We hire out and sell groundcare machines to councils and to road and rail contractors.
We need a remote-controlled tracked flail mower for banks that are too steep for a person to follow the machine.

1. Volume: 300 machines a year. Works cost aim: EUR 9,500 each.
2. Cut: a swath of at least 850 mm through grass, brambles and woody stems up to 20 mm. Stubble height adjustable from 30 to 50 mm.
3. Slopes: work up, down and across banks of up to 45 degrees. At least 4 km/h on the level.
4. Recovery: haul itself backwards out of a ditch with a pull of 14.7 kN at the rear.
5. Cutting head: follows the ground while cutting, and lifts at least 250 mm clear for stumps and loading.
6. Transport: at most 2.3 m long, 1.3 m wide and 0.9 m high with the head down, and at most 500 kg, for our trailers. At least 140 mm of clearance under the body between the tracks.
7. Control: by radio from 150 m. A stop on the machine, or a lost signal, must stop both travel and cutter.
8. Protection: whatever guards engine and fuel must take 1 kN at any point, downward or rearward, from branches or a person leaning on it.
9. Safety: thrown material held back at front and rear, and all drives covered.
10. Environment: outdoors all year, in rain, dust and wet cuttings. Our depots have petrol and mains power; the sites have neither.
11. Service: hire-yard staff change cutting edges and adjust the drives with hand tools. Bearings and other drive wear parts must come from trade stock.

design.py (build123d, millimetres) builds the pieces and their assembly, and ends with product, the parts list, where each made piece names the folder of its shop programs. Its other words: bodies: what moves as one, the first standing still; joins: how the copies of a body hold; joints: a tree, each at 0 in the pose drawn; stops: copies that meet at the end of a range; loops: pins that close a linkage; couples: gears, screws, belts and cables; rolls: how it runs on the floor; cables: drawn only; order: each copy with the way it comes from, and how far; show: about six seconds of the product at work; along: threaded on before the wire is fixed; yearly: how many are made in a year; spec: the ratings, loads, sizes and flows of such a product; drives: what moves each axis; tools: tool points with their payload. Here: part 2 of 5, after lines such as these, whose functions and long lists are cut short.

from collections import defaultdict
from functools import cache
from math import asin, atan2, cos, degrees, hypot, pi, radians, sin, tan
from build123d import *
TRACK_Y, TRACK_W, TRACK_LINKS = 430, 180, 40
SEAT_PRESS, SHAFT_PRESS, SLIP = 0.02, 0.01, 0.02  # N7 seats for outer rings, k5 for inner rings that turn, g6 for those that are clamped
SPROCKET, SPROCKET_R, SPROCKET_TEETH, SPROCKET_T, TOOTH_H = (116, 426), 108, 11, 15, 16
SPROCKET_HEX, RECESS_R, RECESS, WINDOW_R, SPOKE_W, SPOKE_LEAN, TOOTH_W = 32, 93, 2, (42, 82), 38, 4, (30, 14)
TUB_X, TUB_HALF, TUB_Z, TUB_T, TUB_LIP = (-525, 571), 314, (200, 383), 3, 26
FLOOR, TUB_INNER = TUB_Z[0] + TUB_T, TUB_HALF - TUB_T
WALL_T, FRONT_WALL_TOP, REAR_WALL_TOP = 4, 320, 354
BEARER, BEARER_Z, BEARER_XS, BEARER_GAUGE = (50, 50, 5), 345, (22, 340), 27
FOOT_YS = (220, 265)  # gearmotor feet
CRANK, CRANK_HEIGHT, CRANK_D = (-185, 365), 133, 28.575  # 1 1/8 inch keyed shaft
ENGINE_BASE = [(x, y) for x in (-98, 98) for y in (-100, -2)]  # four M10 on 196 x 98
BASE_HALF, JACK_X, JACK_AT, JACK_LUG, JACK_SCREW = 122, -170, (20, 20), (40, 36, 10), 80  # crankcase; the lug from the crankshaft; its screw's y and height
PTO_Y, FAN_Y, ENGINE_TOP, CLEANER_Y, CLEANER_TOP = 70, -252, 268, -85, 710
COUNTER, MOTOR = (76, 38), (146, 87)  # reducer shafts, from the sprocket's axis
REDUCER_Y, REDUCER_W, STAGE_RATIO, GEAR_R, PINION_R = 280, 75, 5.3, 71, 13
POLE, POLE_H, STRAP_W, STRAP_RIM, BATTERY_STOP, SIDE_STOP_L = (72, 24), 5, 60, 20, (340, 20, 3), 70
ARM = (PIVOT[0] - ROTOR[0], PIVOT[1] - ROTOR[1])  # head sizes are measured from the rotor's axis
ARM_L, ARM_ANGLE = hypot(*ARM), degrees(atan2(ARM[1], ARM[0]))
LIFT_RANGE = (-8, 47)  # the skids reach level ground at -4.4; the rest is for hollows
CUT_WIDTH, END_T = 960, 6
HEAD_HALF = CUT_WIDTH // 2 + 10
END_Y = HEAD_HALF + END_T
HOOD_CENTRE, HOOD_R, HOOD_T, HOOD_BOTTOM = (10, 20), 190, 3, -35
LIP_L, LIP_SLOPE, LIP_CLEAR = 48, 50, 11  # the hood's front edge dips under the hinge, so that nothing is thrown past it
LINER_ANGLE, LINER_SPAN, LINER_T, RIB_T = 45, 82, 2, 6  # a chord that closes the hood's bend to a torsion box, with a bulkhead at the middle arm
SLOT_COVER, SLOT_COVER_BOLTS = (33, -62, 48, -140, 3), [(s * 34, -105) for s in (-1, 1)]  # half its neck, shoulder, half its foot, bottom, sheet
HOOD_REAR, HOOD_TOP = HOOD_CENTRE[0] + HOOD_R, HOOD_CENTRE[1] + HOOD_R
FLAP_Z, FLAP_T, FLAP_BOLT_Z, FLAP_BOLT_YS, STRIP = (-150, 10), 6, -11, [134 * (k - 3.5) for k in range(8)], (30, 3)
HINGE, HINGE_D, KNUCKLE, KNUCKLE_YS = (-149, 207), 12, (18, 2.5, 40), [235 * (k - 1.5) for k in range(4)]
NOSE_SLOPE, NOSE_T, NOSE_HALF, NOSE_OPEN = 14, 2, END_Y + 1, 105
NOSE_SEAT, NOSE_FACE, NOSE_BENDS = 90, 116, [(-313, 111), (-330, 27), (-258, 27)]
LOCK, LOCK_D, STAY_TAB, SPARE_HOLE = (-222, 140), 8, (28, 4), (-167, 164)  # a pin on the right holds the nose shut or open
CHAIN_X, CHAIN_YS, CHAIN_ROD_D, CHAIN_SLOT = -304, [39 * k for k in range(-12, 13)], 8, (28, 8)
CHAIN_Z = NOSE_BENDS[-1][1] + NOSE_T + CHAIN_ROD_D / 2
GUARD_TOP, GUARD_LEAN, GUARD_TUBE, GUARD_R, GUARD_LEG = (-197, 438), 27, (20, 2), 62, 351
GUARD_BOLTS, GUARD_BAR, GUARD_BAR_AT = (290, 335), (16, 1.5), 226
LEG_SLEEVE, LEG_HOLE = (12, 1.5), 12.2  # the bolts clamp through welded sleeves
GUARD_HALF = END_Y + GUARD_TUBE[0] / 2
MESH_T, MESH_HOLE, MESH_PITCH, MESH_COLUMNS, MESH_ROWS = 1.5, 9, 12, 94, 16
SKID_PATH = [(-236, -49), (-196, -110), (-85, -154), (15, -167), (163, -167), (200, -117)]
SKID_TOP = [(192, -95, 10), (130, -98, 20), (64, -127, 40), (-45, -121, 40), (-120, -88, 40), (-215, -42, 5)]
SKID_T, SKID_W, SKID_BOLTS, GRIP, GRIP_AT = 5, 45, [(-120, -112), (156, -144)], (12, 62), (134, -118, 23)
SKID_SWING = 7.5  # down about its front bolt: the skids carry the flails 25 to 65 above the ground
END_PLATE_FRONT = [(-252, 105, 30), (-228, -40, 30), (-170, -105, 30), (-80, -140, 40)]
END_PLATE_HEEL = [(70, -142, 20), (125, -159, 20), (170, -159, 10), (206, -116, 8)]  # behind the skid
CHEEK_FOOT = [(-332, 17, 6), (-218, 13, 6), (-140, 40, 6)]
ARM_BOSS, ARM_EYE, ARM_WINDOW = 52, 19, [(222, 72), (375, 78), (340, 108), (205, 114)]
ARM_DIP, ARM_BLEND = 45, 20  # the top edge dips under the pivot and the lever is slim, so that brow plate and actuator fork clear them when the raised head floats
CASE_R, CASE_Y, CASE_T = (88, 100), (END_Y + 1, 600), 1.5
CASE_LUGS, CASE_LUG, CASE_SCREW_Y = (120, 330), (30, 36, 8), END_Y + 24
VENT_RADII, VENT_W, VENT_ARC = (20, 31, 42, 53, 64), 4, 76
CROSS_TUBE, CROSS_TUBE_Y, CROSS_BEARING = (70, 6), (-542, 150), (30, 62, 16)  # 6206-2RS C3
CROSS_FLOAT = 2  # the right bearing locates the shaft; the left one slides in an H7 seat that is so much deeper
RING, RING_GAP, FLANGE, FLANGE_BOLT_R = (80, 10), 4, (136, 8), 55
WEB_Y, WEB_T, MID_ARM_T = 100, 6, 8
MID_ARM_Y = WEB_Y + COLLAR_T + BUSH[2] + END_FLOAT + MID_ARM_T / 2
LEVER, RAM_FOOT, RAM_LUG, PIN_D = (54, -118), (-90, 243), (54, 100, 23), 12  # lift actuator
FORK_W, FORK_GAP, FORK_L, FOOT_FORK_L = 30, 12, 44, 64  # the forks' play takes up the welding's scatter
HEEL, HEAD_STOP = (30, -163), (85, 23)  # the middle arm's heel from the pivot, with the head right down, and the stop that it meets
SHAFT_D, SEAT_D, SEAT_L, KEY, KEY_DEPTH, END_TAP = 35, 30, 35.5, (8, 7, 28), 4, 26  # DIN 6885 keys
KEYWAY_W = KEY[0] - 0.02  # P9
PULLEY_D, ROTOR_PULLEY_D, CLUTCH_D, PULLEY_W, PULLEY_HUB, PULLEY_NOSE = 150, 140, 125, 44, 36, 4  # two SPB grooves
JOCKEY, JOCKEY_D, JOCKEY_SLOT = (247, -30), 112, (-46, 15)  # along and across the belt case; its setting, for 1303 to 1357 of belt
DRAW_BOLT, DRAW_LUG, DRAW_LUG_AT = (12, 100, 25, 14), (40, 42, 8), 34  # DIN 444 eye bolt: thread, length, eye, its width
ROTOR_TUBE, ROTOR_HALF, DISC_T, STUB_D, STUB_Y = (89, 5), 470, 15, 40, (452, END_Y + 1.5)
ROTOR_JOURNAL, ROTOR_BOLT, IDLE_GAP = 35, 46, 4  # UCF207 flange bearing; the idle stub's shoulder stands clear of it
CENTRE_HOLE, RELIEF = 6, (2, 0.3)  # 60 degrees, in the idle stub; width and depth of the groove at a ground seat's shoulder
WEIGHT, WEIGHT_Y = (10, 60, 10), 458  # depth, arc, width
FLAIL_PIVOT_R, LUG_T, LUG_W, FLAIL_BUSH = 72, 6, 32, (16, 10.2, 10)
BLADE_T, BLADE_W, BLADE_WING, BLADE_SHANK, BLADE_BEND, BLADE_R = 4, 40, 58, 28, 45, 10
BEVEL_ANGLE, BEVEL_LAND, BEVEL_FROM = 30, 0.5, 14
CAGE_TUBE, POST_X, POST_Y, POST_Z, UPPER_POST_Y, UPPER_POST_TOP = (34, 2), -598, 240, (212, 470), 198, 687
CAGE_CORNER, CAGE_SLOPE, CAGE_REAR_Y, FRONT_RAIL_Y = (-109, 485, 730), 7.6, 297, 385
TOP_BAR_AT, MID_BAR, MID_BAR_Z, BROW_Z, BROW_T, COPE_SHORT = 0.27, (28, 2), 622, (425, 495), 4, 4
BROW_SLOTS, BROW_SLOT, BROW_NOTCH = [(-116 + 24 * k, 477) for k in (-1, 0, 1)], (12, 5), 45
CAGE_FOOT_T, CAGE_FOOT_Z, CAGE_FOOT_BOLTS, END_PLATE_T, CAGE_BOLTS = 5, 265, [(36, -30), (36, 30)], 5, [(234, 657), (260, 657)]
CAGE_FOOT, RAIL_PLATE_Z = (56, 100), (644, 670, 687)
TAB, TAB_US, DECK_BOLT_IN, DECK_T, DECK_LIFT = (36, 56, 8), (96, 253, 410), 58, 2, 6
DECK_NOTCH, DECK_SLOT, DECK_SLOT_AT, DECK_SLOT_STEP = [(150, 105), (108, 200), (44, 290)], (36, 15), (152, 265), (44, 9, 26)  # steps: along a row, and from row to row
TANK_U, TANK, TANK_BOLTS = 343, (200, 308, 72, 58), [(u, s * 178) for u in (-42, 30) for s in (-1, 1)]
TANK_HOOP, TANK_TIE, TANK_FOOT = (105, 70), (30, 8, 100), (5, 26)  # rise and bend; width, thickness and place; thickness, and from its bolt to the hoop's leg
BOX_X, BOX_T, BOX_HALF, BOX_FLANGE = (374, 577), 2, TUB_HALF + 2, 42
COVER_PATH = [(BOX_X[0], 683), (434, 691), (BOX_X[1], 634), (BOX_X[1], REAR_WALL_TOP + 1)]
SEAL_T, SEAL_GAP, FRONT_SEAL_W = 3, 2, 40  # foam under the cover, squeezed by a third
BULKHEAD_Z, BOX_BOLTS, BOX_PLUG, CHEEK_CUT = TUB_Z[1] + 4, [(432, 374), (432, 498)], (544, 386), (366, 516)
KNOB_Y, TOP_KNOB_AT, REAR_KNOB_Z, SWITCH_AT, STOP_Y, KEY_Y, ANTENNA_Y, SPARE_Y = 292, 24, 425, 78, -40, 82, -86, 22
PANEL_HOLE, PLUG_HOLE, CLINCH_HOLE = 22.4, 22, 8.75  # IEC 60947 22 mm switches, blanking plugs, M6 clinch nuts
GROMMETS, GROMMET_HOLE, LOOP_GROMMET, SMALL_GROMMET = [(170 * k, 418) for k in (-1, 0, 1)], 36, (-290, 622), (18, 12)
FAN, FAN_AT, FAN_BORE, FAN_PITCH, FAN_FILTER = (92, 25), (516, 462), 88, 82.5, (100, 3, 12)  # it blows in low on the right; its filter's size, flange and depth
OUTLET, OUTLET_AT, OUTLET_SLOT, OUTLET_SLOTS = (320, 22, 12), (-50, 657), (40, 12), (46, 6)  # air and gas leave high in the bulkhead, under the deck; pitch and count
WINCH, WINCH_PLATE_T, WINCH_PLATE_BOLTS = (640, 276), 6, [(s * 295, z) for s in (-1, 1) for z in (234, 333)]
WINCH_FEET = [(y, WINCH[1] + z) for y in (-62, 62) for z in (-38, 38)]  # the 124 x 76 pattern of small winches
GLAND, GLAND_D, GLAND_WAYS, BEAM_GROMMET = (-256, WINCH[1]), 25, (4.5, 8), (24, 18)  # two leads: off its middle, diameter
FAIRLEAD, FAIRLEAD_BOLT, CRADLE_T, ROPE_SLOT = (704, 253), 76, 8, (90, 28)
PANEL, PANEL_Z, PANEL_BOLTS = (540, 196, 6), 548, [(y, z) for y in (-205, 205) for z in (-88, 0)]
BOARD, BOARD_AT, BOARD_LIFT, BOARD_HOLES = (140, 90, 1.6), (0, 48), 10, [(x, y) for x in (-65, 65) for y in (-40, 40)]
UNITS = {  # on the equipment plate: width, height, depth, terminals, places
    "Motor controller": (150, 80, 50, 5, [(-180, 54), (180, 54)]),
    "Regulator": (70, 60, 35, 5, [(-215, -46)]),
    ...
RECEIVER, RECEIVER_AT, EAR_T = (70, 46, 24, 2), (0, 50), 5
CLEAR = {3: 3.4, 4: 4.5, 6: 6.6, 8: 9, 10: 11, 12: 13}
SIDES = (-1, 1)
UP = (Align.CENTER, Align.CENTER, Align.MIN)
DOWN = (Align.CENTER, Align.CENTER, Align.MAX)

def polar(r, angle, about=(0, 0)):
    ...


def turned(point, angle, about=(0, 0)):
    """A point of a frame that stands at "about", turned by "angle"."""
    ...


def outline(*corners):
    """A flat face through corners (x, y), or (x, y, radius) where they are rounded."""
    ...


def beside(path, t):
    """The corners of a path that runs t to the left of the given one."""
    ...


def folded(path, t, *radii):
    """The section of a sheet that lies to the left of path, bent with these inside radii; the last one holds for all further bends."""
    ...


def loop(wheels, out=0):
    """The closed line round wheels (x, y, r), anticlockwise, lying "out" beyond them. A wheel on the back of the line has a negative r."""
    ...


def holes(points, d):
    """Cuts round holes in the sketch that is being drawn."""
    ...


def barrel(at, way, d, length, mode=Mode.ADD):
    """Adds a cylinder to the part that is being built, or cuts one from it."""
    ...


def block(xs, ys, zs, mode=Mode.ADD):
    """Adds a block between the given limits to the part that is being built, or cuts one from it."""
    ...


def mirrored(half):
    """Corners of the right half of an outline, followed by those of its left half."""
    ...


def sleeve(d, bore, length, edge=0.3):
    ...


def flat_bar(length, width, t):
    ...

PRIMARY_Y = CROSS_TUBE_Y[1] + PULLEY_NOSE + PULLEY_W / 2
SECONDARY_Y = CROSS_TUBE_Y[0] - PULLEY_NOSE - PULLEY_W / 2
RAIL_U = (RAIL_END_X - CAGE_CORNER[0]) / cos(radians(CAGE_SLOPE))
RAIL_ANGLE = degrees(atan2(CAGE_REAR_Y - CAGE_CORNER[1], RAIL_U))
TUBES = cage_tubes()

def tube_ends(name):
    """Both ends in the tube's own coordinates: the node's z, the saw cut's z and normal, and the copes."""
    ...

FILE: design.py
def cut_tube(name):
    (d, wall), ends = TUBES[name][0], tube_ends(name)
    with BuildPart() as part:
        with BuildSketch(Plane.XY.offset(-d)):
            Circle(d / 2)
            holes([(0, 0)], d - 2 * wall)
        extrude(amount=ends[1][0] + 2 * d)
        for (node, cut, normal, copes), keep in zip(ends, (Keep.TOP, Keep.BOTTOM)):
            split(bisect_by=Plane((0, 0, cut), z_dir=normal), keep=keep)
            for way, size in copes:
                barrel(Vector(0, 0, node) - way * 3 * d, way, size, 6 * d, Mode.SUBTRACT)
    return part.part


def make_lower_post():
    return cut_tube("Left lower post")


def make_upper_post():
    return cut_tube("Left upper post")


def make_left_strut():
    return cut_tube("Left strut")


def make_right_strut():
    return cut_tube("Right strut")


def make_left_side_rail():
    return cut_tube("Left side rail")


def make_right_side_rail():
    return cut_tube("Right side rail")


def make_left_front_rail():
    return cut_tube("Left front rail")


def make_right_front_rail():
    return cut_tube("Right front rail")


def make_cross_bar():
    return cut_tube("Cross bar")


def make_top_bar():
    return cut_tube("Top bar")


def make_middle_bar():
    return cut_tube("Middle bar")


def make_brow_plate():
    (low, top), back, half = BROW_Z, CAGE_TUBE[0] / 2 + BROW_T, UPPER_POST_Y + 22
    with BuildPart() as part:
        with BuildSketch(Plane.XZ):
            add(folded([(back, top - 12), (back, top), (-24, top)], BROW_T, BROW_T))
        extrude(amount=half, both=True)
        with BuildSketch(Plane.YZ.offset(back)):
            add(outline((-POST_Y - 4, low), (MID_ARM_Y - 14, low), (MID_ARM_Y - 14, low + BROW_NOTCH, 5), (half - 8, low + BROW_NOTCH, 5), (half - 8, low), (POST_Y + 4, low),  # notch for arm and pulley
                        (POST_Y + 4, low + 26), (half, low + 44), (half, top - 12), (-half, top - 12), (-half, low + 44), (-POST_Y - 4, low + 26)))
            with Locations(*BROW_SLOTS):
                SlotOverall(*BROW_SLOT, mode=Mode.SUBTRACT)
        extrude(amount=-BROW_T)
    return part.part


def make_cage_foot():
    t, reach = CAGE_FOOT_T, TUB_X[0] - POST_X - CAGE_TUBE[0] / 2
    with BuildPart() as part:
        with BuildSketch():
            add(folded([(-reach, -t / 2), (0, -t / 2), (0, CAGE_FOOT[0])], t, t))
        extrude(amount=CAGE_FOOT[1] / 2, both=True)
        for y, z in CAGE_FOOT_BOLTS:
            barrel((0, y, z), (-1, 0, 0), CLEAR[10], t, Mode.SUBTRACT)
    return part.part


def make_rail_plate():
    (low, step, top), inner, outer = RAIL_PLATE_Z, CAGE_BOLTS[0][0] - 14, BOX_HALF + 3
    with BuildPart() as part:
        with BuildSketch():
            add(outline((inner, low, 4), (outer, low, 4), (outer, top, 4), (CAGE_REAR_Y - 24, top, 4), (CAGE_REAR_Y - 30, step, 4), (inner, step, 4)))
            holes(CAGE_BOLTS, CLEAR[8])
        extrude(amount=END_PLATE_T)
    return part.part


def by_rail(u, inset, s=1):
    """The point of the deck that lies "inset" inside the rail on side s, beside the rail's point at u."""
    x, y = polar(inset, RAIL_ANGLE - 90, (u, CAGE_CORNER[1] + u * tan(radians(RAIL_ANGLE))))
    return x, s * y


TAB_REACH = DECK_BOLT_IN - CAGE_TUBE[0] / 2
DECK_BOLTS = [by_rail(u + DECK_BOLT_IN * sin(radians(-RAIL_ANGLE)), DECK_BOLT_IN, s) for s in SIDES for u in TAB_US]
HOOP_LEGS = [by_rail(u + DECK_BOLT_IN * sin(radians(-RAIL_ANGLE)), DECK_BOLT_IN - TANK_FOOT[1]) for u in TAB_US[1:]]  # the right legs of the hoops over the tank


def make_deck_tab():
    width, length, t = TAB
    with BuildPart() as part:
        with BuildSketch():
            add(outline(*mirrored([(width / 2, TAB_REACH - length, 8), (width / 2, TAB_REACH)])))
            holes([(0, 0)], 8)
        extrude(amount=t)
    return part.part


def make_deck():
    edge, rear = CAGE_TUBE[0] / 2 + 3, RAIL_U - 12
    half = [*((*at, 20) for at in DECK_NOTCH), (*by_rail(DECK_NOTCH[-1][0] + edge * sin(radians(-RAIL_ANGLE)), edge), 6), (*by_rail(rear + edge * sin(radians(-RAIL_ANGLE)), edge), 6)]
    with BuildPart() as part:
        with BuildSketch():
            add(outline(*half, *((x, -y, r) for x, y, r in half[::-1])))
            holes(DECK_BOLTS, CLEAR[8])
            holes([(TANK_U + u, y) for u, y in TANK_BOLTS], CLEAR[6])
            with Locations((TANK_U, 0)):
                RectangleRounded(TANK[0] + 4, TANK[1] + 4, 22, mode=Mode.SUBTRACT)
            (u, y), (pitch, lead, drop) = DECK_SLOT_AT, DECK_SLOT_STEP
            with Locations(*((u - lead * row + pitch * k, s * (y - drop * row)) for s in SIDES for row in range(3) for k in range(row + 1))):
                SlotOverall(*DECK_SLOT, mode=Mode.SUBTRACT)
        extrude(amount=DECK_T)
    return part.part


def tank_hoop(half):
    (d, wall), (rise, bend) = MID_BAR, TANK_HOOP
    with BuildPart() as part:
        with BuildLine():
            FilletPolyline((-half, 0), (-half, rise), (half, rise), (half, 0), radius=bend)
        with BuildSketch(Plane((-half, 0, 0), z_dir=(0, 1, 0))):
            Circle(d / 2)
            holes([(0, 0)], d - 2 * wall)
        sweep()
    return part.part


def make_front_tank_hoop():
    return tank_hoop(HOOP_LEGS[0][1])


def make_rear_tank_hoop():
    return tank_hoop(HOOP_LEGS[1][1])


def make_tank_tie():
    return flat_bar(HOOP_LEGS[1][0] - HOOP_LEGS[0][0] - MID_BAR[0], *TANK_TIE[:2])


def make_tank_foot():
    with BuildPart() as part:
        with BuildSketch():
            add(outline(*mirrored([(TAB[0] / 2, -13, 8), (TAB[0] / 2, TAB_REACH)])))
            holes([(0, 0)], CLEAR[8])
        extrude(amount=TANK_FOOT[0])
    return part.part


# ---------------------------------------------------------------- rear box
UNDER_COVER, BOX_EDGE = beside(COVER_PATH, -BOX_T), beside(COVER_PATH, -BOX_T - SEAL_GAP)
SEAL_W = 2 * (BOX_HALF - KNOB_Y)
FAN_SCREWS = [(x * FAN_PITCH / 2, y * FAN_PITCH / 2) for x in SIDES for y in SIDES]
OUTLET_SCREWS = [(s * (OUTLET[0] / 2 - 10), 0) for s in SIDES]


def cover_place(leg, along, y):
    """A place on the outside of one of the cover's three faces, with z pointing out of it."""
    a, b = (Vector(x, 0, z) for x, z in COVER_PATH[leg:leg + 2])
    run = (b - a).normalized()
    return Location(Plane(a + run * along + Vector(0, y, 0), x_dir=run, z_dir=run.cross(Vector(0, 1, 0))))


KNOBS = [cover_place(leg, along, s * KNOB_Y) for leg, along in ((0, TOP_KNOB_AT), (2, COVER_PATH[2][1] - REAR_KNOB_Z)) for s in SIDES]
STOP_PLACE, KEY_PLACE, ANTENNA_PLACE, SPARE_PLACE = (cover_place(1, SWITCH_AT, y) for y in (STOP_Y, KEY_Y, ANTENNA_Y, SPARE_Y))


def make_cover():
    with BuildPart() as part:
        with BuildSketch(Plane.XZ):
            add(folded(COVER_PATH[::-1], BOX_T, BOX_T))
        extrude(amount=BOX_HALF, both=True)
        with Locations(*KNOBS):
            Cylinder(4, BOX_T, align=DOWN, mode=Mode.SUBTRACT)
        with Locations(STOP_PLACE, KEY_PLACE, ANTENNA_PLACE):
            Cylinder(PANEL_HOLE / 2, BOX_T, align=DOWN, mode=Mode.SUBTRACT)
        with Locations(SPARE_PLACE):
            Cylinder(PLUG_HOLE / 2, BOX_T, align=DOWN, mode=Mode.SUBTRACT)
    return part.part


def make_side_seal():
    first, *bends, last = UNDER_COVER
    with BuildPart() as part:
        with BuildSketch(Plane.XZ):
            add(outline(first, *((*at, BOX_T) for at in bends), last, *beside(UNDER_COVER, -SEAL_T)[::-1]))
        extrude(amount=SEAL_W / 2, both=True)
        with Locations(*(Pos(0, -KNOB_Y) * knob for knob in KNOBS[1::2])):
            Cylinder(4, BOX_T + SEAL_T, align=DOWN, mode=Mode.SUBTRACT)
    return part.part


def make_front_seal():
    with BuildPart() as part:
        Box(FRONT_SEAL_W, 2 * (BOX_HALF - SEAL_W), SEAL_T, align=DOWN)
    return part.part


def make_box():  # the reliefs at its corners are filled with seam sealer
    t, front, rear, (top_a, top_b, top_c, _) = BOX_T, BOX_X[0], BOX_EDGE[-1][0], BOX_EDGE
    rise = (top_b[1] - top_a[1]) / (top_b[0] - top_a[0])
    under = lambda x: top_a[1] + (x - top_a[0]) * rise
    bend_top, cheek, flange_z = under(front) - 5 * t, front + 2 * t, (REAR_WALL_TOP + 4, top_c[1] - 10)
    with BuildPart() as part:
        with BuildSketch(Plane.XY.offset(BULKHEAD_Z)):
            add(folded([(cheek + 1, BOX_HALF), (front, BOX_HALF), (front, -BOX_HALF), (cheek + 1, -BOX_HALF)], t, t))
        extrude(amount=bend_top - BULKHEAD_Z)
        block((front, front + t), (1 - TUB_INNER, TUB_INNER - 1), (FLOOR + BATTERY_STOP[1] + 0.5, BULKHEAD_Z))  # with the sill it closes the battery bay
        with BuildSketch(Plane.XZ):
            add(folded([(front + BOX_FLANGE, under(front + BOX_FLANGE)), (front, under(front)), (front, bend_top - 1)], t, t))
        extrude(amount=BOX_HALF - 2 * t - 0.5, both=True)
        with BuildSketch(Plane.XZ.offset(BOX_HALF - t), Plane.XZ.offset(-BOX_HALF)):
            add(outline((cheek, CHEEK_CUT[0]), (CHEEK_CUT[1], FLOOR + 1), (BOX_X[1], FLOOR + 1, 6), (BOX_X[1], REAR_WALL_TOP), (rear - 2 * t - 3, REAR_WALL_TOP), (rear - 2 * t - 3, flange_z[0]), (rear - 2 * t, flange_z[0]),
                        (rear - 2 * t, flange_z[1] + t), (rear, flange_z[1] + t), (*top_c, 2), (*top_b, 2), (cheek, under(cheek))))
            holes(BOX_BOLTS, CLEAR[8])
            holes([BOX_PLUG], PLUG_HOLE)
        extrude(amount=t)
        with BuildSketch(Plane.XY.offset(flange_z[0])):
            add(folded([(rear - 2 * t - 1, -BOX_HALF), (rear, -BOX_HALF), (rear, BOX_FLANGE - BOX_HALF)], t, t))
            mirror(about=Plane.XZ)
        extrude(amount=flange_z[1] - flange_z[0])
        with BuildSketch(Plane.YZ.offset(front)):  # bulkhead holes
            for points, d in ((GROMMETS, GROMMET_HOLE), ([LOOP_GROMMET], SMALL_GROMMET[0]), ([(s * y, z) for s in SIDES for y, z in CAGE_BOLTS], CLEAR[8]),
                              ([(y, PANEL_Z + z) for y, z in PANEL_BOLTS], CLEAR[6]), ([(y, PANEL_Z + z) for y, z in RECEIVER_SCREWS], CLEAR[4])):
                with Locations(*points):
                    Circle(d / 2)
            with Locations(OUTLET_AT):
                with GridLocations(OUTLET_SLOTS[0], 0, OUTLET_SLOTS[1], 1):
                    SlotOverall(*OUTLET_SLOT)
                with Locations(*OUTLET_SCREWS):
                    Circle(CLEAR[4] / 2)
        extrude(amount=t, mode=Mode.SUBTRACT)
        with BuildSketch(Plane.XZ.offset(-BOX_HALF)):
            with Locations(FAN_AT):
                Circle(FAN_BORE / 2)
                with Locations(*FAN_SCREWS):
                    Circle(CLEAR[4] / 2)
        extrude(amount=t, mode=Mode.SUBTRACT)
        with Locations(*(knob * Pos(0, 0, -t - SEAL_GAP) for knob in KNOBS)):
            Cylinder(CLINCH_HOLE / 2, t, align=DOWN, mode=Mode.SUBTRACT)
    return part.part


def ears(at, width):
    """Where the two screws of a housing of that width stand."""
    return [(at[0] + s * (width / 2 + 7), at[1]) for s in SIDES]


UNIT_SCREWS = [point for width, _, _, _, places in UNITS.values() for at in places for point in ears(at, width)]
RECEIVER_SCREWS = ears(RECEIVER_AT, RECEIVER[0])
BOARD_SCREWS = [(BOARD_AT[0] + x, BOARD_AT[1] + y) for x, y in BOARD_HOLES]


def make_equipment_plate():
    with BuildPart() as part:
        with BuildSketch():
            RectangleRounded(*PANEL[:2], 6)
            holes(PANEL_BOLTS, 6)
            holes(UNIT_SCREWS + RECEIVER_SCREWS, 4)
            holes(BOARD_SCREWS, 3)
        extrude(amount=PANEL[2])
    return part.part


def make_control_board():
    with BuildPart() as part:
        with BuildSketch():
            Rectangle(*BOARD[:2])
            holes(BOARD_HOLES, 3.2)
        extrude(amount=BOARD[2])
    return part.part


def make_winch_plate():
    with BuildPart() as part:
        with BuildSketch():
            with Locations((0, (FLOOR + 1 + REAR_WALL_TOP) / 2)):
                RectangleRounded(2 * TUB_HALF - 1, REAR_WALL_TOP - FLOOR - 1, 3)
            holes(WINCH_PLATE_BOLTS, CLEAR[12])
            holes(WINCH_FEET, CLEAR[8])
            holes([GLAND], GLAND_D)
        extrude(amount=WINCH_PLATE_T)
    return part.part


def make_fairlead_cradle():
    (face, middle), low = FAIRLEAD, FLOOR + 2
    with BuildPart() as part:
        with BuildSketch(Plane.XZ):
            add(folded([(BOX_X[1], low), (face, low), (face, middle + 36)], CRADLE_T, 2 * CRADLE_T))
        extrude(amount=FAIRLEAD_BOLT + 14, both=True)
        with BuildSketch(Plane.YZ.offset(face)):
            with Locations((0, middle)):
                SlotOverall(*ROPE_SLOT)
                with GridLocations(2 * FAIRLEAD_BOLT, 0, 2, 1):
                    Circle(4)
        extrude(amount=-CRADLE_T, mode=Mode.SUBTRACT)
    return part.part


# ---------------------------------------------------------------- flail head
def in_case(point):
    """From the belt case's frame, x from the rotor to the cross shaft, to the head's."""
    return turned(point, ARM_ANGLE)


def on_nose(along, up):
    """A point by the nose flap's first face, measured forward from its hinge."""
    return turned((-along, up), NOSE_SLOPE, HINGE)


def on_guard(down):
    return polar(down, GUARD_LEAN - 90, GUARD_TOP)


CASE_WHEELS = [(0, 0, CASE_R[0]), (ARM_L, 0, CASE_R[1])]
CASE_TAPER = degrees(asin((CASE_R[1] - CASE_R[0]) / ARM_L))
ROTOR_BOLTS = [(x * ROTOR_BOLT, z * ROTOR_BOLT) for x in SIDES for z in SIDES]
FLANGE_BOLTS = [polar(FLANGE_BOLT_R, 45 + 90 * k) for k in range(4)]


def end_plate(with_arm):
    land, under = 6, -NOSE_T / 2
    with BuildPart() as part:
        with BuildSketch():
            add(outline(*END_PLATE_HEEL, (HOOD_REAR + land, HOOD_TOP + land, HOOD_R + land), (HINGE[0] + 20, HOOD_TOP + land), HINGE, on_nose(12, under),
                        (*on_nose(NOSE_SEAT, under), 4), *END_PLATE_FRONT))
            with Locations(HINGE):
                Circle(16)
            if with_arm:
                add(Face(loop(CASE_WHEELS, 3)), rotation=ARM_ANGLE)
                holes([ARM], RING[0] + 0.4)
                holes([(ARM[0] + x, ARM[1] + z) for x, z in FLANGE_BOLTS], CLEAR[10])
                with Locations(in_case((JOCKEY[0], JOCKEY[1] + sum(JOCKEY_SLOT) / 2))):
                    SlotCenterToCenter(JOCKEY_SLOT[1] - JOCKEY_SLOT[0], CLEAR[12], rotation=ARM_ANGLE + 90, mode=Mode.SUBTRACT)
            else:
                holes([LOCK], LOCK_D + 0.5)
            with Locations((0, -100)):
                SlotCenterToCenter(200, STUB_D + 4, rotation=90, mode=Mode.SUBTRACT)  # the rotor goes in from below
            holes(SKID_BOLTS, CLEAR[10])
            holes([SPARE_HOLE], CLEAR[8])
            holes(ROTOR_BOLTS, CLEAR[12])
            holes([HINGE], HINGE_D + 0.4)
            holes([on_guard(down) for down in GUARD_BOLTS], CLEAR[8])
            holes(SLOT_COVER_BOLTS, CLEAR[6])
        extrude(amount=END_T)
    return part.part


def make_left_end_plate():
    return end_plate(True)


def make_right_end_plate():
    return end_plate(False)


HOOD_FRONT = HINGE[0] + (LIP_CLEAR + (HOOD_TOP - HINGE[1]) * cos(radians(LIP_SLOPE))) / sin(radians(LIP_SLOPE))


def make_hood():
    front = (HOOD_FRONT, HOOD_TOP)
    with BuildPart() as part:
        with BuildSketch():
            add(folded([(HOOD_REAR, HOOD_BOTTOM), (HOOD_REAR, HOOD_TOP), front, polar(-LIP_L, LIP_SLOPE, front)], HOOD_T, HOOD_R - HOOD_T, HOOD_T))
        extrude(amount=HEAD_HALF, both=True)
        for y in FLAP_BOLT_YS:
            barrel((HOOD_REAR, FLAP_BOLT_Z, y), (-1, 0, 0), CLEAR[8], HOOD_T, Mode.SUBTRACT)
    return part.part


LINER_AT, LINER_HALF = polar(HOOD_R - HOOD_T, LINER_SPAN / 2)  # from the middle of the hood's bend


def make_hood_liner():
    with BuildPart() as part:
        with BuildSketch():
            Rectangle(2 * LINER_HALF, 2 * HEAD_HALF)
            holes([(s * LINER_HALF / 2, MID_ARM_Y) for s in SIDES], 8)  # plug welds to the rib
            holes([(10 - LINER_HALF, s * (HEAD_HALF - 30)) for s in SIDES], 4)  # vents
        extrude(amount=LINER_T)
    return part.part


def make_hood_rib():
    with BuildPart() as part:
        with BuildSketch():
            with Locations((-LINER_AT, 0)):
                Circle(HOOD_R - HOOD_T)
            Rectangle(HOOD_R, 2 * (LINER_HALF - 10), align=(Align.MIN, Align.CENTER), mode=Mode.INTERSECT)
        extrude(amount=RIB_T)
    return part.part


def make_slot_cover():  # it shuts the rotor's way in
    neck, shoulder, foot, bottom, t = SLOT_COVER
    with BuildPart() as part:
        with BuildSketch():
            add(outline(*mirrored([(foot, bottom, 6), (foot, shoulder, 6), (neck, shoulder, 3), (neck, 0, 3)])))
            holes([(0, 0)], STUB_D + 4)
            holes(SLOT_COVER_BOLTS, CLEAR[6])
        extrude(amount=t)
    return part.part


def make_middle_arm():
    eye = (ARM[0] + LEVER[0], ARM[1] + LEVER[1])
    with BuildPart() as part:
        with BuildSketch() as plate:
            with Locations(ARM):
                Circle(ARM_BOSS)
            add(Face(loop([(*ARM, ARM_EYE), (*eye, ARM_EYE)])))
            add(outline(polar(HOOD_R - 30, 6, HOOD_CENTRE), (eye[0], eye[1] - ARM_EYE), (ARM[0], ARM[1] - ARM_DIP), polar(HOOD_R - 5, 46, HOOD_CENTRE)))
            fillet(plate.vertices().filter_by(lambda v: v.Y < ARM[1] - 1).sort_by_distance(ARM)[:2], ARM_BLEND)
            add(outline(*((*turned(at, LIFT_RANGE[0], ARM), r) for at, r in ((HEEL, 2), ((HEEL[0], HEEL[1] + 40), 0), ((HEEL[0] - 75, HEEL[1] + 40), 0), ((HEEL[0] - 20, HEEL[1]), 8)))))
            holes([HOOD_CENTRE], 2 * HOOD_R)
            holes([ARM], CROSS_TUBE[0] + 0.4)
            holes([eye], PIN_D)
            add(outline(*((*at, 12) for at in ARM_WINDOW)), mode=Mode.SUBTRACT)
        extrude(amount=MID_ARM_T)
    return part.part


def flap_sheet(z_from, z_to, t):
    with BuildPart() as part:
        with BuildSketch():
            with Locations((0, (z_from + z_to) / 2 - FLAP_BOLT_Z)):
                RectangleRounded(2 * HEAD_HALF - 10, z_to - z_from, 3)
            holes([(y, 0) for y in FLAP_BOLT_YS], CLEAR[8])
        extrude(amount=t)
    return part.part


def make_rear_flap():
    return flap_sheet(*FLAP_Z, FLAP_T)


def make_flap_strip():
    return flap_sheet(FLAP_BOLT_Z - STRIP[0] / 2, FLAP_BOLT_Z + STRIP[0] / 2, STRIP[1])


NOSE_PATH = [on_nose(KNUCKLE[0] / 2, NOSE_T / 2), on_nose(NOSE_FACE, NOSE_T / 2), *NOSE_BENDS]


def make_nose():
    with BuildPart() as part:
        with BuildSketch():
            add(folded(NOSE_PATH, NOSE_T, 2 * NOSE_T))
        extrude(amount=NOSE_HALF, both=True)
        with Locations(*(Pos(*HINGE, s * NOSE_HALF) * Rot(0, 0, NOSE_SLOPE) for s in SIDES)):
            Box(44, 10, 2 * (NOSE_HALF - HEAD_HALF + 2), mode=Mode.SUBTRACT)
        with BuildSketch(Plane.XZ.offset(-NOSE_BENDS[-1][1])):
            with Locations(*((CHAIN_X, y) for y in CHAIN_YS)):
                SlotOverall(*CHAIN_SLOT)
        extrude(amount=-NOSE_T, mode=Mode.SUBTRACT)
    return part.part


def nose_cheek(locks):
    with BuildPart() as part:
        with BuildSketch():
            add(outline((*on_nose(NOSE_SEAT, NOSE_T / 2), 3), (*NOSE_PATH[1], 6), (*NOSE_BENDS[0], 6), *CHEEK_FOOT))
            holes([(CHAIN_X, CHAIN_Z)], CHAIN_ROD_D + 0.4)
            if locks:
                holes([LOCK], LOCK_D + 0.3)
        extrude(amount=NOSE_T)
    return part.part


def make_nose_cheek():
    return nose_cheek(False)


def make_lock_cheek():
    return nose_cheek(True)


STAY = turned((LOCK[0] - HINGE[0], LOCK[1] - HINGE[1]), -NOSE_OPEN, HINGE)  # where the lock's hole stands when the nose is open
STAY_REACH = turned((GUARD_TOP[0] - STAY[0], GUARD_TOP[1] - STAY[1]), -GUARD_LEAN)[0] - GUARD_TUBE[0] / 2


def make_stay_tab():
    width, t = STAY_TAB
    with BuildPart() as part:
        with BuildSketch():
            add(outline((STAY_REACH, -width / 2), (STAY_REACH, width / 2), (-width / 2, width / 2, 10), (-width / 2, -width / 2, 10)))
            holes([(0, 0)], LOCK_D + 1)
        extrude(amount=t)
    return part.part


def make_knuckle():
    d, wall, length = KNUCKLE
    return sleeve(d, d - 2 * wall, length, 0)


CLIP_GROOVE, CLIP_T = 9, 1.1  # DIN 6799
HINGE_HALF = END_Y + 5

def make_hinge_rod():
    with BuildPart() as part:
        Cylinder(HINGE_D / 2, 2 * HINGE_HALF)
        chamfer(part.edges().filter_by(GeomType.CIRCLE), 0.8)
        for s in SIDES:
            barrel((0, 0, s * (END_Y + 0.3)), (0, 0, s), HINGE_D, CLIP_T + 0.1, Mode.SUBTRACT)
        Cylinder(CLIP_GROOVE / 2, 2 * HINGE_HALF)
    return part.part


def make_guard_hoop():
    d, wall = GUARD_TUBE
    with BuildPart() as part:
        with BuildLine():
            FilletPolyline((-GUARD_HALF, -GUARD_LEG), (-GUARD_HALF, 0), (GUARD_HALF, 0), (GUARD_HALF, -GUARD_LEG), radius=GUARD_R)
        with BuildSketch(Plane((-GUARD_HALF, -GUARD_LEG, 0), z_dir=(0, 1, 0))):
            Circle(d / 2)
            holes([(0, 0)], d - 2 * wall)
        sweep()
        for down in GUARD_BOLTS:
            barrel((-GUARD_HALF - d, -down, 0), (1, 0, 0), LEG_HOLE, 2 * (GUARD_HALF + d), Mode.SUBTRACT)
    return part.part


def make_leg_sleeve():
    d, wall = LEG_SLEEVE
    return sleeve(d, d - 2 * wall, GUARD_TUBE[0], 0)


def make_guard_bar():
    return cut_tube("Guard bar")


MESH_H = GUARD_BAR_AT - GUARD_BAR[0] / 2 - GUARD_TUBE[0] / 2
MESH_STEP = round(MESH_PITCH * sin(radians(60)), 1)
MESH_R = GUARD_R - GUARD_TUBE[0] / 2
MESH_CORNER = (END_Y - MESH_R, MESH_H / 2 - MESH_R)


def mesh_holes():
    grid = [(MESH_STEP * (c - (MESH_COLUMNS - 1) / 2), MESH_PITCH * (r + c % 2 / 2 - (MESH_ROWS - 0.5) / 2)) for c in range(MESH_COLUMNS) for r in range(MESH_ROWS)]
    return [(x, y) for x, y in grid if hypot(max(abs(x) - MESH_CORNER[0], 0), max(y - MESH_CORNER[1], 0)) < MESH_R - MESH_HOLE / 2 - 2 * MESH_T]


def make_guard_mesh():
    with BuildPart() as part:
        edge = outline(*mirrored([(END_Y, -MESH_H / 2), (END_Y, MESH_H / 2, MESH_R)])).outer_wire()
        extrude(Face(edge, [Wire.make_circle(MESH_HOLE / 2, Plane((x, y, 0))) for x, y in mesh_holes()]), MESH_T, dir=(0, 0, 1), clean=False)
    return part.part


def make_skid_runner():
    with BuildPart() as part:
        with BuildSketch():
            add(folded(SKID_PATH, SKID_T, 2 * SKID_T))
        extrude(amount=SKID_W / 2, both=True)
    return part.part


def make_skid_web():
    sole, (front, rear) = beside(SKID_PATH, SKID_T), SKID_BOLTS
    with BuildPart() as part:
        with BuildSketch():
            add(outline(sole[0], *((*p, 2 * SKID_T + 2) for p in sole[1:-1]), sole[-1], *SKID_TOP))
            holes([front], CLEAR[10])
            SlotArc(Edge.make_three_point_arc(*(turned((rear[0] - front[0], rear[1] - front[1]), SKID_SWING * f, front) for f in (0, 0.5, 1))), CLEAR[10], mode=Mode.SUBTRACT)
        extrude(amount=SKID_T)
    return part.part


def make_skid_grip():
    with BuildPart() as part:
        Cylinder(GRIP[0] / 2, GRIP[1], align=UP)
    return part.part


def make_case_face():
    with BuildPart() as part:
        with BuildSketch():
            add(Face(loop(CASE_WHEELS)))
            for centre, radii, start in (((ARM_L, 0), VENT_RADII, 3), ((0, 0), [r - 4 for r in VENT_RADII], 85)):
                for r in radii:
                    for turn in (start, start + 180):
                        arc = Edge.make_three_point_arc(*(polar(r, turn + VENT_ARC * f, centre) for f in (0, 0.5, 1)))
                        SlotArc(arc, VENT_W, mode=Mode.SUBTRACT)
        extrude(amount=CASE_T)
    return part.part


CASE_DEPTH = CASE_Y[1] - CASE_Y[0] - CASE_T


def rim_place(along, s):
    """A place on the outside of the belt case's upper (s = 1) or lower run, at the end plate, with z pointing out of the rim."""
    normal = s * (90 + CASE_TAPER)
    return Location(Plane((*polar(along, s * CASE_TAPER, polar(CASE_R[0], normal)), 0), x_dir=(0, 0, 1), z_dir=(*polar(1, normal), 0)))


RIM_PLACES = [rim_place(along, s) for s in SIDES for along in CASE_LUGS]


def make_case_rim():
    with BuildPart() as part:
        with BuildSketch():
            add(Face(loop(CASE_WHEELS), [loop(CASE_WHEELS, -CASE_T)]))
        extrude(amount=CASE_DEPTH)
        with Locations(rim_place(ARM_L / 2, -1)):
            Box(3 * CASE_DEPTH, 0.4, 3 * CASE_T, mode=Mode.SUBTRACT)  # seam, welded
        with Locations(*(at * Pos(CASE_SCREW_Y - CASE_Y[0]) for at in RIM_PLACES)):
            Cylinder(4, 3 * CASE_T, mode=Mode.SUBTRACT)
    return part.part


def make_case_lug():
    width, length, t = CASE_LUG
    with BuildPart() as part:
        with BuildSketch():
            add(outline((0, -width / 2), (length, -width / 2, 6), (length, width / 2, 6), (0, width / 2)))
            holes([(CASE_SCREW_Y - END_Y, 0)], 6)
        extrude(amount=t)
    return part.part


# ---------------------------------------------------------------- cross shaft and rotor
CROSS_TUBE_L = CROSS_TUBE_Y[1] - CROSS_TUBE_Y[0]
CROSS_SHOULDER, CROSS_END = CROSS_TUBE_L / 2 - CROSS_BEARING[2], CROSS_TUBE_L / 2 + SEAT_L
CROSS_SEATS = [(CROSS_BEARING[1] + SLIP, CROSS_BEARING[2] + CROSS_FLOAT), (CROSS_BEARING[1] - SEAT_PRESS, CROSS_BEARING[2])]  # left and right: bore, depth


def make_cross_tube():
    (d, wall), end = CROSS_TUBE, CROSS_TUBE_L / 2
    left, right = ([(d / 2 - wall, end - deep), (seat / 2, end - deep), (seat / 2, end - 0.8), (seat / 2 + 0.8, end), (d / 2 - 1, end), (d / 2, end - 1)] for seat, deep in CROSS_SEATS)
    with BuildPart() as part:
        with BuildSketch(Plane.XZ):
            add(outline(*left, *((r, -z) for r, z in right[::-1])))
        revolve(axis=Axis.Z)
    return part.part


RING_BORE = CROSS_TUBE[0] + 0.2


def make_tube_ring():
    return sleeve(RING[0], RING_BORE, RING[1], 0.8)


def make_tube_flange():
    with BuildPart() as part:
        with BuildSketch():
            Circle(FLANGE[0] / 2)
            holes([(0, 0)], CROSS_TUBE[0] + 0.4)
            holes(FLANGE_BOLTS, CLEAR[10])
        extrude(amount=FLANGE[1])
    return part.part


KEY_FROM_END = 3 + KEY[2] / 2


def pulley_seat(end, s):
    """Cuts the keyway and the tapped hole of a pulley's seat, which ends at z = end and looks toward s."""
    with BuildSketch(Plane((SEAT_D / 2 - KEY_DEPTH, 0, end - s * KEY_FROM_END), x_dir=(0, 0, 1), z_dir=(1, 0, 0)), mode=Mode.PRIVATE) as keyway:
        SlotOverall(KEY[2], KEYWAY_W)
    extrude(keyway.sketch, KEY[1], mode=Mode.SUBTRACT)
    barrel((0, 0, end), (0, 0, -s), 10, END_TAP, Mode.SUBTRACT)
    barrel((0, 0, end), (0, 0, -s), 8.5, END_TAP + 5, Mode.SUBTRACT)


def make_cross_shaft():
    with BuildPart() as part:
        Cylinder((SEAT_D + SHAFT_PRESS) / 2, 2 * CROSS_END)
        chamfer(part.edges().filter_by(GeomType.CIRCLE), 1)
        Cylinder(SHAFT_D / 2, 2 * CROSS_SHOULDER)
        for s in SIDES:
            pulley_seat(s * CROSS_END, s)
    return part.part


STUB_SHOULDER, STUB_JOURNAL = STUB_Y[1] - STUB_Y[0], -CROSS_TUBE_Y[0] - STUB_Y[0]


def stub_profile(driven):
    r, shoulder = (ROTOR_JOURNAL - SLIP) / 2, STUB_SHOULDER - IDLE_GAP * (not driven)
    steps = [(0, 0), (STUB_D / 2, 0), (STUB_D / 2, shoulder), (r, shoulder), (r, STUB_JOURNAL - 1), (r - 1, STUB_JOURNAL)]
    end = STUB_JOURNAL + SEAT_L
    return steps + ([(SEAT_D / 2, STUB_JOURNAL), (SEAT_D / 2, end - 1), (SEAT_D / 2 - 1, end), (0, end)] if driven else [(0, STUB_JOURNAL)])


def stub(driven):
    with BuildPart() as part:
        with BuildSketch(Plane.XZ):
            add(outline(*stub_profile(driven)))
            with Locations(*stub_profile(driven)[3:-1:3]):  # the shoulders' roots
                Rectangle(*RELIEF[::-1], align=(Align.MAX, Align.MIN), mode=Mode.SUBTRACT)
        revolve(axis=Axis.Z)
        if driven:
            pulley_seat(STUB_JOURNAL + SEAT_L, 1)
        else:
            with Locations((0, 0, STUB_JOURNAL)):
                Cone(0, CENTRE_HOLE / 2, CENTRE_HOLE / 2 / tan(radians(30)), align=DOWN, mode=Mode.SUBTRACT)
    return part.part


def make_drive_stub():
    return stub(True)


def make_idle_stub():
    return stub(False)


def make_rotor_tube():
    d, wall = ROTOR_TUBE
    return sleeve(d, d - 2 * wall, 2 * ROTOR_HALF, 0)


ROTOR_DISC = (ROTOR_TUBE[0] - 2 * ROTOR_TUBE[1] - 0.2, STUB_D + 0.05, DISC_T)


def make_rotor_disc():  # turned to fit tube and stub
    return sleeve(*ROTOR_DISC, 0)


def make_balance_weight():  # each is cut down and set round the tube as the balancer asks
    depth, arc, width = WEIGHT
    r = ROTOR_TUBE[0] / 2
    with BuildPart() as part:
        with BuildSketch():
            Circle(r + depth)
            Circle(r, mode=Mode.SUBTRACT)
            add(outline((0, 0), polar(2 * r, -arc / 2), polar(2 * r, arc / 2)), mode=Mode.INTERSECT)
        extrude(amount=width)
    return part.part


def make_flail_lug():
    with BuildPart() as part:
        with BuildSketch():
            add(outline((-40, -LUG_W / 2), (LUG_W / 2, -LUG_W / 2, LUG_W / 2), (LUG_W / 2, LUG_W / 2, LUG_W / 2), (-40, LUG_W / 2)))
            holes([(-FLAIL_PIVOT_R, 0)], ROTOR_TUBE[0])
            holes([(0, 0)], 10.4)
        extrude(amount=LUG_T)
    return part.part


def make_flail_bush():
    return sleeve(*FLAIL_BUSH)


BLADE_EYE = Plane((-BLADE_SHANK * cos(radians(BLADE_BEND)), 0, BLADE_SHANK * sin(radians(BLADE_BEND))),
                  x_dir=(cos(radians(BLADE_BEND)), 0, -sin(radians(BLADE_BEND))), z_dir=(sin(radians(BLADE_BEND)), 0, cos(radians(BLADE_BEND))))


def make_flail(sharp=True):
    half = BLADE_W / 2
    with BuildPart() as part:
        with BuildSketch(Plane.XZ):
            add(folded([polar(BLADE_SHANK, 180 - BLADE_BEND), (0, 0), (BLADE_WING, 0)], BLADE_T, BLADE_R))
        extrude(amount=half, both=True)
        with Locations(BLADE_EYE.location):
            Cylinder(half, BLADE_T, align=UP)
            Cylinder(FLAIL_BUSH[0] / 2 + 0.25, BLADE_T, align=UP, mode=Mode.SUBTRACT)
        if sharp:
            with BuildSketch(Plane.YZ.offset(BEVEL_FROM)):
                add(outline((half, BEVEL_LAND), (half, BLADE_T), (half - (BLADE_T - BEVEL_LAND) / tan(radians(BEVEL_ANGLE)), BLADE_T)))
                mirror(about=Plane.YZ)
            extrude(amount=BLADE_WING, mode=Mode.SUBTRACT)
    return part.part


END_WASHER = (42, 10.5, 4)


def make_end_washer():
    return sleeve(*END_WASHER, 0)


JOCKEY_SPACER = (26, 12.5, (-SECONDARY_Y - END_Y - 25 - DRAW_BOLT[3]) / 2)  # one on each side of the draw bolt's eye
DRAW_Y = END_Y + JOCKEY_SPACER[2] + DRAW_BOLT[3] / 2


def make_jockey_spacer():
    return sleeve(*JOCKEY_SPACER)


def make_draw_lug():
    width, length, t = DRAW_LUG
    with BuildPart() as part:
        with BuildSketch():
            add(outline((0, -width / 2), (length, -width / 2, 10), (length, width / 2, 10), (0, width / 2)))
            holes([(DRAW_Y - END_Y, 0)], CLEAR[12])
        extrude(amount=t)
    return part.part


PIN_HEAD, PIN_PLAY, PIN_GROOVE = (18, 4), 0.08, FORK_W + 0.3


def make_ram_pin():
    r, end = (PIN_D - PIN_PLAY) / 2, -PIN_GROOVE - 5
    with BuildPart() as part:
        with BuildSketch(Plane.XZ):
            add(outline((0, PIN_HEAD[1]), (PIN_HEAD[0] / 2, PIN_HEAD[1]), (PIN_HEAD[0] / 2, 0), (r, 0), (r, -PIN_GROOVE), (CLIP_GROOVE / 2, -PIN_GROOVE), (CLIP_GROOVE / 2, -PIN_GROOVE - CLIP_T - 0.1),
                        (r, -PIN_GROOVE - CLIP_T - 0.1), (r, end + 0.8), (r - 0.8, end), (0, end)))
        revolve(axis=Axis.Z)
    return part.part


# ---------------------------------------------------------------- bought units: drives
def revolved(*corners):
    with BuildPart() as part:
        with BuildSketch(Plane.XZ):
            add(outline(*corners))
        revolve(axis=Axis.Z)
    return part.part


SPROCKET_SEAT = TRACK_Y - SPROCKET_T / 2 - REDUCER_Y
SPROCKET_FACE = SPROCKET_SEAT + SPROCKET_T - RECESS
SPROCKET_WASHER = (21, 50, 6)  # DIN 6340 M20: it bridges the sprocket's hexagon
CASTLE, PIN_AT, SHAFT_END = (16, 22), SPROCKET_WASHER[2] + 18.5, SPROCKET_FACE + SPROCKET_WASHER[2] + 24  # DIN 935 M20: height of the hexagon, and in all
MOTOR_L, MOTOR_D, BRAKE_L, RUN = 140, 118, 42, 0.06
PHASE_GLAND, BRAKE_GLAND = (68, 0, -35), (54, 0, -30)  # where the leads leave
CASING_SLOPE, INSPECTION_COVER, BREATHER = 25, (84, 46), ((98, 125), [(18, 18), (12, 42)])
GEAR_PAD, D_BOSS, OIL_PLUG = ((98, 68), (88, 48)), ((166, 102), 30), (110, 110)


def reducer_case(hand):
    """z points outward from the casing's outer face."""
    shafts, foot, wall = [(0, 0), COUNTER, MOTOR], BEARER_Z - SPROCKET[1], 5
    body = [(0, 0, GEAR_R + 7), (*COUNTER, GEAR_R + 7), (*MOTOR, 62)]
    front, rear = (x - SPROCKET[0] for x in BEARER_XS)
    with BuildPart() as part:
        with BuildSketch():
            for a, b in zip(body, body[1:]):
                add(Face(loop([a, b])))
        extrude(amount=-REDUCER_W)
        fillet(part.edges().group_by(Axis.Z)[-1], 4)
        block((front - 16, rear + 16), (foot, foot + 12), (0, -REDUCER_W))
        with BuildSketch(Plane.XY.offset(-REDUCER_W / 2)):
            add(outline((0, foot + 6), (rear - 20, foot + 6), MOTOR))
        extrude(amount=5, both=True)
        for at, d, height in ((COUNTER, 62, 14), ((0, 0), 84, 10), ((0, 0), 66, SPROCKET_SEAT - 12), (OIL_PLUG, 20, 4), (OIL_PLUG, 12, 9)):
            barrel((*at, 0), (0, 0, 1), d, height)
        with BuildSketch():
            with Locations(GEAR_PAD[0]):
                RectangleRounded(*GEAR_PAD[1], 14, rotation=CASING_SLOPE)
        extrude(amount=10)
        for level, inset, mode in ((0, 0, Mode.ADD), (4, 6, Mode.SUBTRACT)):
            with BuildSketch(Plane.XY.offset(level)):
                with Locations(D_BOSS[0]):
                    Circle(D_BOSS[1] - inset)
                    Rectangle(2 * (D_BOSS[1] - inset), 2 * D_BOSS[1], align=(Align.MIN, Align.CENTER), rotation=CASING_SLOPE, mode=Mode.INTERSECT)
                    RectangleRounded(24 - inset, 2 * (D_BOSS[1] - inset) - 2, 6, rotation=CASING_SLOPE)
            extrude(amount=6, mode=mode)
        with BuildSketch():
            with Locations(*(polar(50, a, MOTOR) for a in (-70, -25, 85)), *(polar(66, a, COUNTER) for a in (-75, -25, 110)), *(polar(66, a) for a in (110, 170, 230))):
                RegularPolygon(6, 6)
        extrude(amount=5)
        top = Plane((*polar(GEAR_R + 5, 90 + CASING_SLOPE, COUNTER), -REDUCER_W / 2), x_dir=(*polar(1, CASING_SLOPE), 0), z_dir=(*polar(1, 90 + CASING_SLOPE), 0))
        with BuildSketch(top):
            SlotOverall(*INSPECTION_COVER)
        extrude(amount=6)
        with BuildSketch(top):
            with GridLocations(INSPECTION_COVER[0] - 20, 0, 2, 1):
                RegularPolygon(6, 6)
        extrude(amount=11)
        for d, height in BREATHER[1]:
            barrel((*BREATHER[0], -REDUCER_W / 2), (0, 1, 0), d, height)
        with BuildSketch(Plane.XY.offset(-wall)):  # gear room and bores
            with Locations(*shafts[:2]):
                Circle(GEAR_R + 2)
            with Locations(MOTOR):
                Circle(PINION_R + 8)
        extrude(amount=2 * wall - REDUCER_W, mode=Mode.SUBTRACT)
        barrel((0, 0, -wall), (0, 0, 1), 40 + RUN, SPROCKET_SEAT, Mode.SUBTRACT)
        barrel((*COUNTER, 2 - REDUCER_W), (0, 0, 1), 20 + RUN, REDUCER_W + 6, Mode.SUBTRACT)
        barrel((*MOTOR, -REDUCER_W), (0, 0, 1), 2 * PINION_R + 2, wall, Mode.SUBTRACT)
        for x in (front, rear):
            for y in FOOT_YS:
                barrel((x, foot, y - REDUCER_Y), (0, 1, 0), CLEAR[10], 12, Mode.SUBTRACT)
        if hand == "right":
            mirror(about=Plane.XZ, mode=Mode.REPLACE)
    return part.part


def make_left_reducer():
    return reducer_case("left")


def make_right_reducer():
    return reducer_case("right")


def make_output_shaft():  # gear drawn at its pitch circle
    with BuildPart() as part:
        with BuildSketch(Plane.XZ):
            add(outline((0, -30), (GEAR_R, -30), (GEAR_R, -8), (26, -8), (26, -5.1), (20, -5.1), (20, SPROCKET_SEAT - 11.9), (25, SPROCKET_SEAT - 11.9), (25, SPROCKET_SEAT), (10, SPROCKET_SEAT),
                        (10, SHAFT_END - 1), (9, SHAFT_END), (0, SHAFT_END)))
        revolve(axis=Axis.Z)
        with BuildSketch(Plane.XY.offset(SPROCKET_SEAT)):
            RegularPolygon((SPROCKET_HEX - RUN) / 2, 6, major_radius=False)
        extrude(amount=SPROCKET_T - RECESS - 0.5)
        barrel((-12, 0, SPROCKET_FACE + PIN_AT), (1, 0, 0), 4, 24, Mode.SUBTRACT)
    return part.part


def make_countershaft():  # gears drawn at their pitch circles
    return revolved((0, 7.9), (10, 7.9), (10, -5.1), (PINION_R, -5.1), (PINION_R, -42), (GEAR_R, -42), (GEAR_R, -60), (PINION_R, -60), (PINION_R, -69.9), (10, -69.9), (10, -72.9), (0, -72.9))


def make_motor_stator():
    with BuildPart() as part:
        Cylinder(MOTOR_D / 2, MOTOR_L, align=DOWN)
        with PolarLocations(MOTOR_D / 2, 20):
            Box(6, 3, MOTOR_L, align=DOWN)
        barrel((0, 0, PHASE_GLAND[2]), (1, 0, 0), 24, PHASE_GLAND[0])
        barrel((0, 0, -10), (0, 0, -1), 66, MOTOR_L - 20, Mode.SUBTRACT)
        barrel((0, 0, 0), (0, 0, -1), 17 + RUN, MOTOR_L, Mode.SUBTRACT)
    return part.part


def make_motor_rotor():  # with the reducer's pinion
    return revolved((0, 33), (PINION_R, 33), (PINION_R, 8), (8.5, 8), (8.5, -10.1), (13, -10.1), (13, -25), (32, -25), (32, 25 - MOTOR_L), (13, 25 - MOTOR_L), (13, 10.1 - MOTOR_L), (8.5, 10.1 - MOTOR_L),
                    (8.5, -MOTOR_L - 12), (38, -MOTOR_L - 12), (38, -MOTOR_L - 18), (0, -MOTOR_L - 18))


def make_motor_brake():  # spring-applied, with the Hall board
    with BuildPart() as part:
        add(revolved((40, 0), (48, 0), (48, -BRAKE_L, 4), (0, -BRAKE_L), (0, -18.3), (40, -18.3)))
        barrel(BRAKE_GLAND, (-1, 0, 0), 13, 12)
    return part.part


def make_castle_nut():
    with BuildPart() as part:
        with BuildSketch():
            RegularPolygon(15, 6, major_radius=False)
        extrude(amount=CASTLE[0])
        Cylinder(14, CASTLE[1], align=UP)
        with Locations((0, 0, CASTLE[0])):
            with PolarLocations(0, 3):
                Box(30, 4.5, CASTLE[1], align=UP, mode=Mode.SUBTRACT)
        Cylinder(10, CASTLE[1], align=UP, mode=Mode.SUBTRACT)
    return part.part


def make_spring_pin():
    return revolved((1.2, -16), (1.7, -16), (2, -15), (2, 16), (1.2, 16))


EXHAUST_PORTS, EXHAUST_Y, EXHAUST_BOLT = [(s * 190, 135) for s in SIDES], 40, 28
CLUTCH_TAB, CLUTCH_Y, TAB_PLAY = -104, PTO_Y + 30, 3  # the tab's fork floats on its pin
CRANK_END = PRIMARY_Y + PULLEY_W / 2 - 12
STARTER, STARTER_D = (165, 30), 72
ENGINE_PLUGS = {name: (STARTER[0] + STARTER_D / 2 + 6, STARTER[1], z) for name, z in (("earth", 84), ("starter", 108), ("loom", 132), ("servo", 152))}
FUEL_INLET, COIL_PLUG, ALTERNATOR_PLUG, RAM_PLUG = (55, 252, 85), (78, 0, 15), (0, -74, -106), (-FOOT_FORK_L, 0, -54)


def make_engine_block():
    """About the crankshaft, seen from the fan; z is the distance to the left of the machine's middle."""
    back, front = -PTO_Y, 165
    with BuildPart() as part:
        with BuildSketch(Plane.XY.offset(back)):
            add(outline(*mirrored([(BASE_HALF, -CRANK_HEIGHT, 6), (BASE_HALF, -70, 20), (135, 20, 40), (60, 135, 30)])))
        extrude(amount=front - back)
        for lean in (45, 135):
            with Locations(Location(Plane((0, 0, 55), x_dir=(0, 0, 1), z_dir=(*polar(1, lean), 0)))):
                with Locations((0, 0, 90)):
                    Box(150, 96, 150, align=UP)
                with Locations(*((0, 0, 138 + 11 * k) for k in range(7))):
                    Box(180, 124, 4, align=UP)
                with Locations((0, 0, 215)):
                    Box(186, 124, 45, align=UP)
                with Locations((0, 0, 260)):
                    Box(140, 92, 26, align=UP)
        block((-45, 45), (120, ENGINE_TOP), (-10, 150))
        barrel(FUEL_INLET, (-1, 0, 0), 9, 10)
        barrel((*STARTER, 10), (0, 0, 1), STARTER_D, front - 10)
        block((110, STARTER[0]), (0, 60), (100, front))
        for at in ENGINE_PLUGS.values():
            barrel(at, (-1, 0, 0), 14, 10)
        for x, z in EXHAUST_PORTS:
            block((x - 40, x + 40), (z - 20, z + 20), (-EXHAUST_Y, 0))
            for s in SIDES:
                barrel((x + s * EXHAUST_BOLT, z, -EXHAUST_Y), (0, 0, 1), 8, 20, Mode.SUBTRACT)
        barrel((0, 0, back + 8), (0, 0, 1), 190, front - back - 16, Mode.SUBTRACT)
        barrel((0, 0, back), (0, 0, 1), 40 + RUN, front - back, Mode.SUBTRACT)
        barrel((CLUTCH_TAB, 0, back), (0, 0, 1), 8, 20, Mode.SUBTRACT)
        for x, y in ENGINE_BASE:
            barrel((x, -CRANK_HEIGHT, -y), (0, 1, 0), 10, 24, Mode.SUBTRACT)
    return part.part


def make_engine_shroud():
    face, back = -FAN_Y, 165
    rim = [(70, -130), (150, -70), (160, 55), (222, 140), (224, 200), (150, 268)]
    nose = [(58, -124), (128, -62), (132, 60), (150, 150), (140, 205), (118, 262)]
    with BuildPart() as part:
        for level, half in ((back, rim), (face - 42, rim), (face - 4, nose)):
            with BuildSketch(Plane.XY.offset(level)):
                add(outline(*mirrored(half)))
        loft(ruled=True)
        with BuildSketch(Plane.XY.offset(face - 4)):
            add(outline(*mirrored([(56, 120), (84, 178), (116, 262)])))
        extrude(amount=10)
        with BuildSketch(Plane.XZ):
            add(outline((0, face - 4), (128, face - 4), (126, face + 6), (106, face + 20), (0, face + 22)))
        revolve(axis=Axis.Z)
        barrel((0, 0, back), (0, 0, 1), 232, face + 8 - back, Mode.SUBTRACT)
        with BuildSketch(Plane.XY.offset(face + 4)):
            with BuildSketch() as rings:
                for r in range(100, 30, -14):
                    Circle(r)
                    Circle(r - 8, mode=Mode.SUBTRACT)
                with PolarLocations(0, 6, 15, 180):
                    Rectangle(210, 5, mode=Mode.SUBTRACT)
            with PolarLocations(116, 44):
                Rectangle(17, 8)
        extrude(amount=20, mode=Mode.SUBTRACT)
        for at, d, height in (((0, 178), 38, 12), ((0, 178), 24, 24), ((-76, 172), 12, 3), ((76, 172), 12, 3), ((62, 240), 20, 16), ((-62, 250), 16, 8)):
            barrel((*at, face + 5), (0, 0, 1), d, height)
        block((-3, 3), (166, 190), (face + 28, face + 48))
        with BuildSketch(Plane.XY.offset(face + 2)):  # slots of throttle and choke
            SlotArc(Edge.make_three_point_arc((-42, 214), (0, 223), (46, 216)), 7)
            with Locations((-20, 247)):
                SlotOverall(56, 7)
        extrude(amount=4, mode=Mode.SUBTRACT)
        with BuildSketch(Plane.XY.offset(face + 6)):
            with PolarLocations(116, 3, 90):
                Circle(9)
        extrude(amount=11)
        with BuildSketch(Plane.XY.offset(face + 17)):
            with PolarLocations(116, 3, 90):
                RegularPolygon(6, 6)
        extrude(amount=4)
    return part.part


def make_air_cleaner():
    with BuildPart() as part:
        with BuildSketch():
            RectangleRounded(300, 240, 50)
        with BuildSketch(Plane.XY.offset(CLEANER_TOP - CRANK[1] - ENGINE_TOP)):
            RectangleRounded(276, 222, 46)
        loft()
        fillet(part.edges().group_by(Axis.Z)[-1], 22)
    return part.part


def make_crankshaft():  # with flywheel and fan
    with BuildPart() as part:
        with BuildSketch(Plane.XZ):
            add(outline((0, -CRANK_END), (CRANK_D / 2, -CRANK_END), (CRANK_D / 2, -PTO_Y - 8), (20, -PTO_Y - 8), (20, 8.1 - PTO_Y), (70, 8.1 - PTO_Y), (70, -30), (20, -30), (20, 125), (70, 125), (70, 156.9),
                        (20, 156.9), (20, 172), (110, 172), (110, 212), (0, 212)))
        revolve(axis=Axis.Z)
        with Locations((0, 0, 212)):
            with PolarLocations(85, 18):
                Box(48, 3, 38, align=UP)
        block((10, CRANK_D / 2 + 2.8), (-3.17, 3.17), (-PTO_Y - 8, 2 - CRANK_END))
        barrel((0, 0, -CRANK_END), (0, 0, 1), 10, 30, Mode.SUBTRACT)
    return part.part
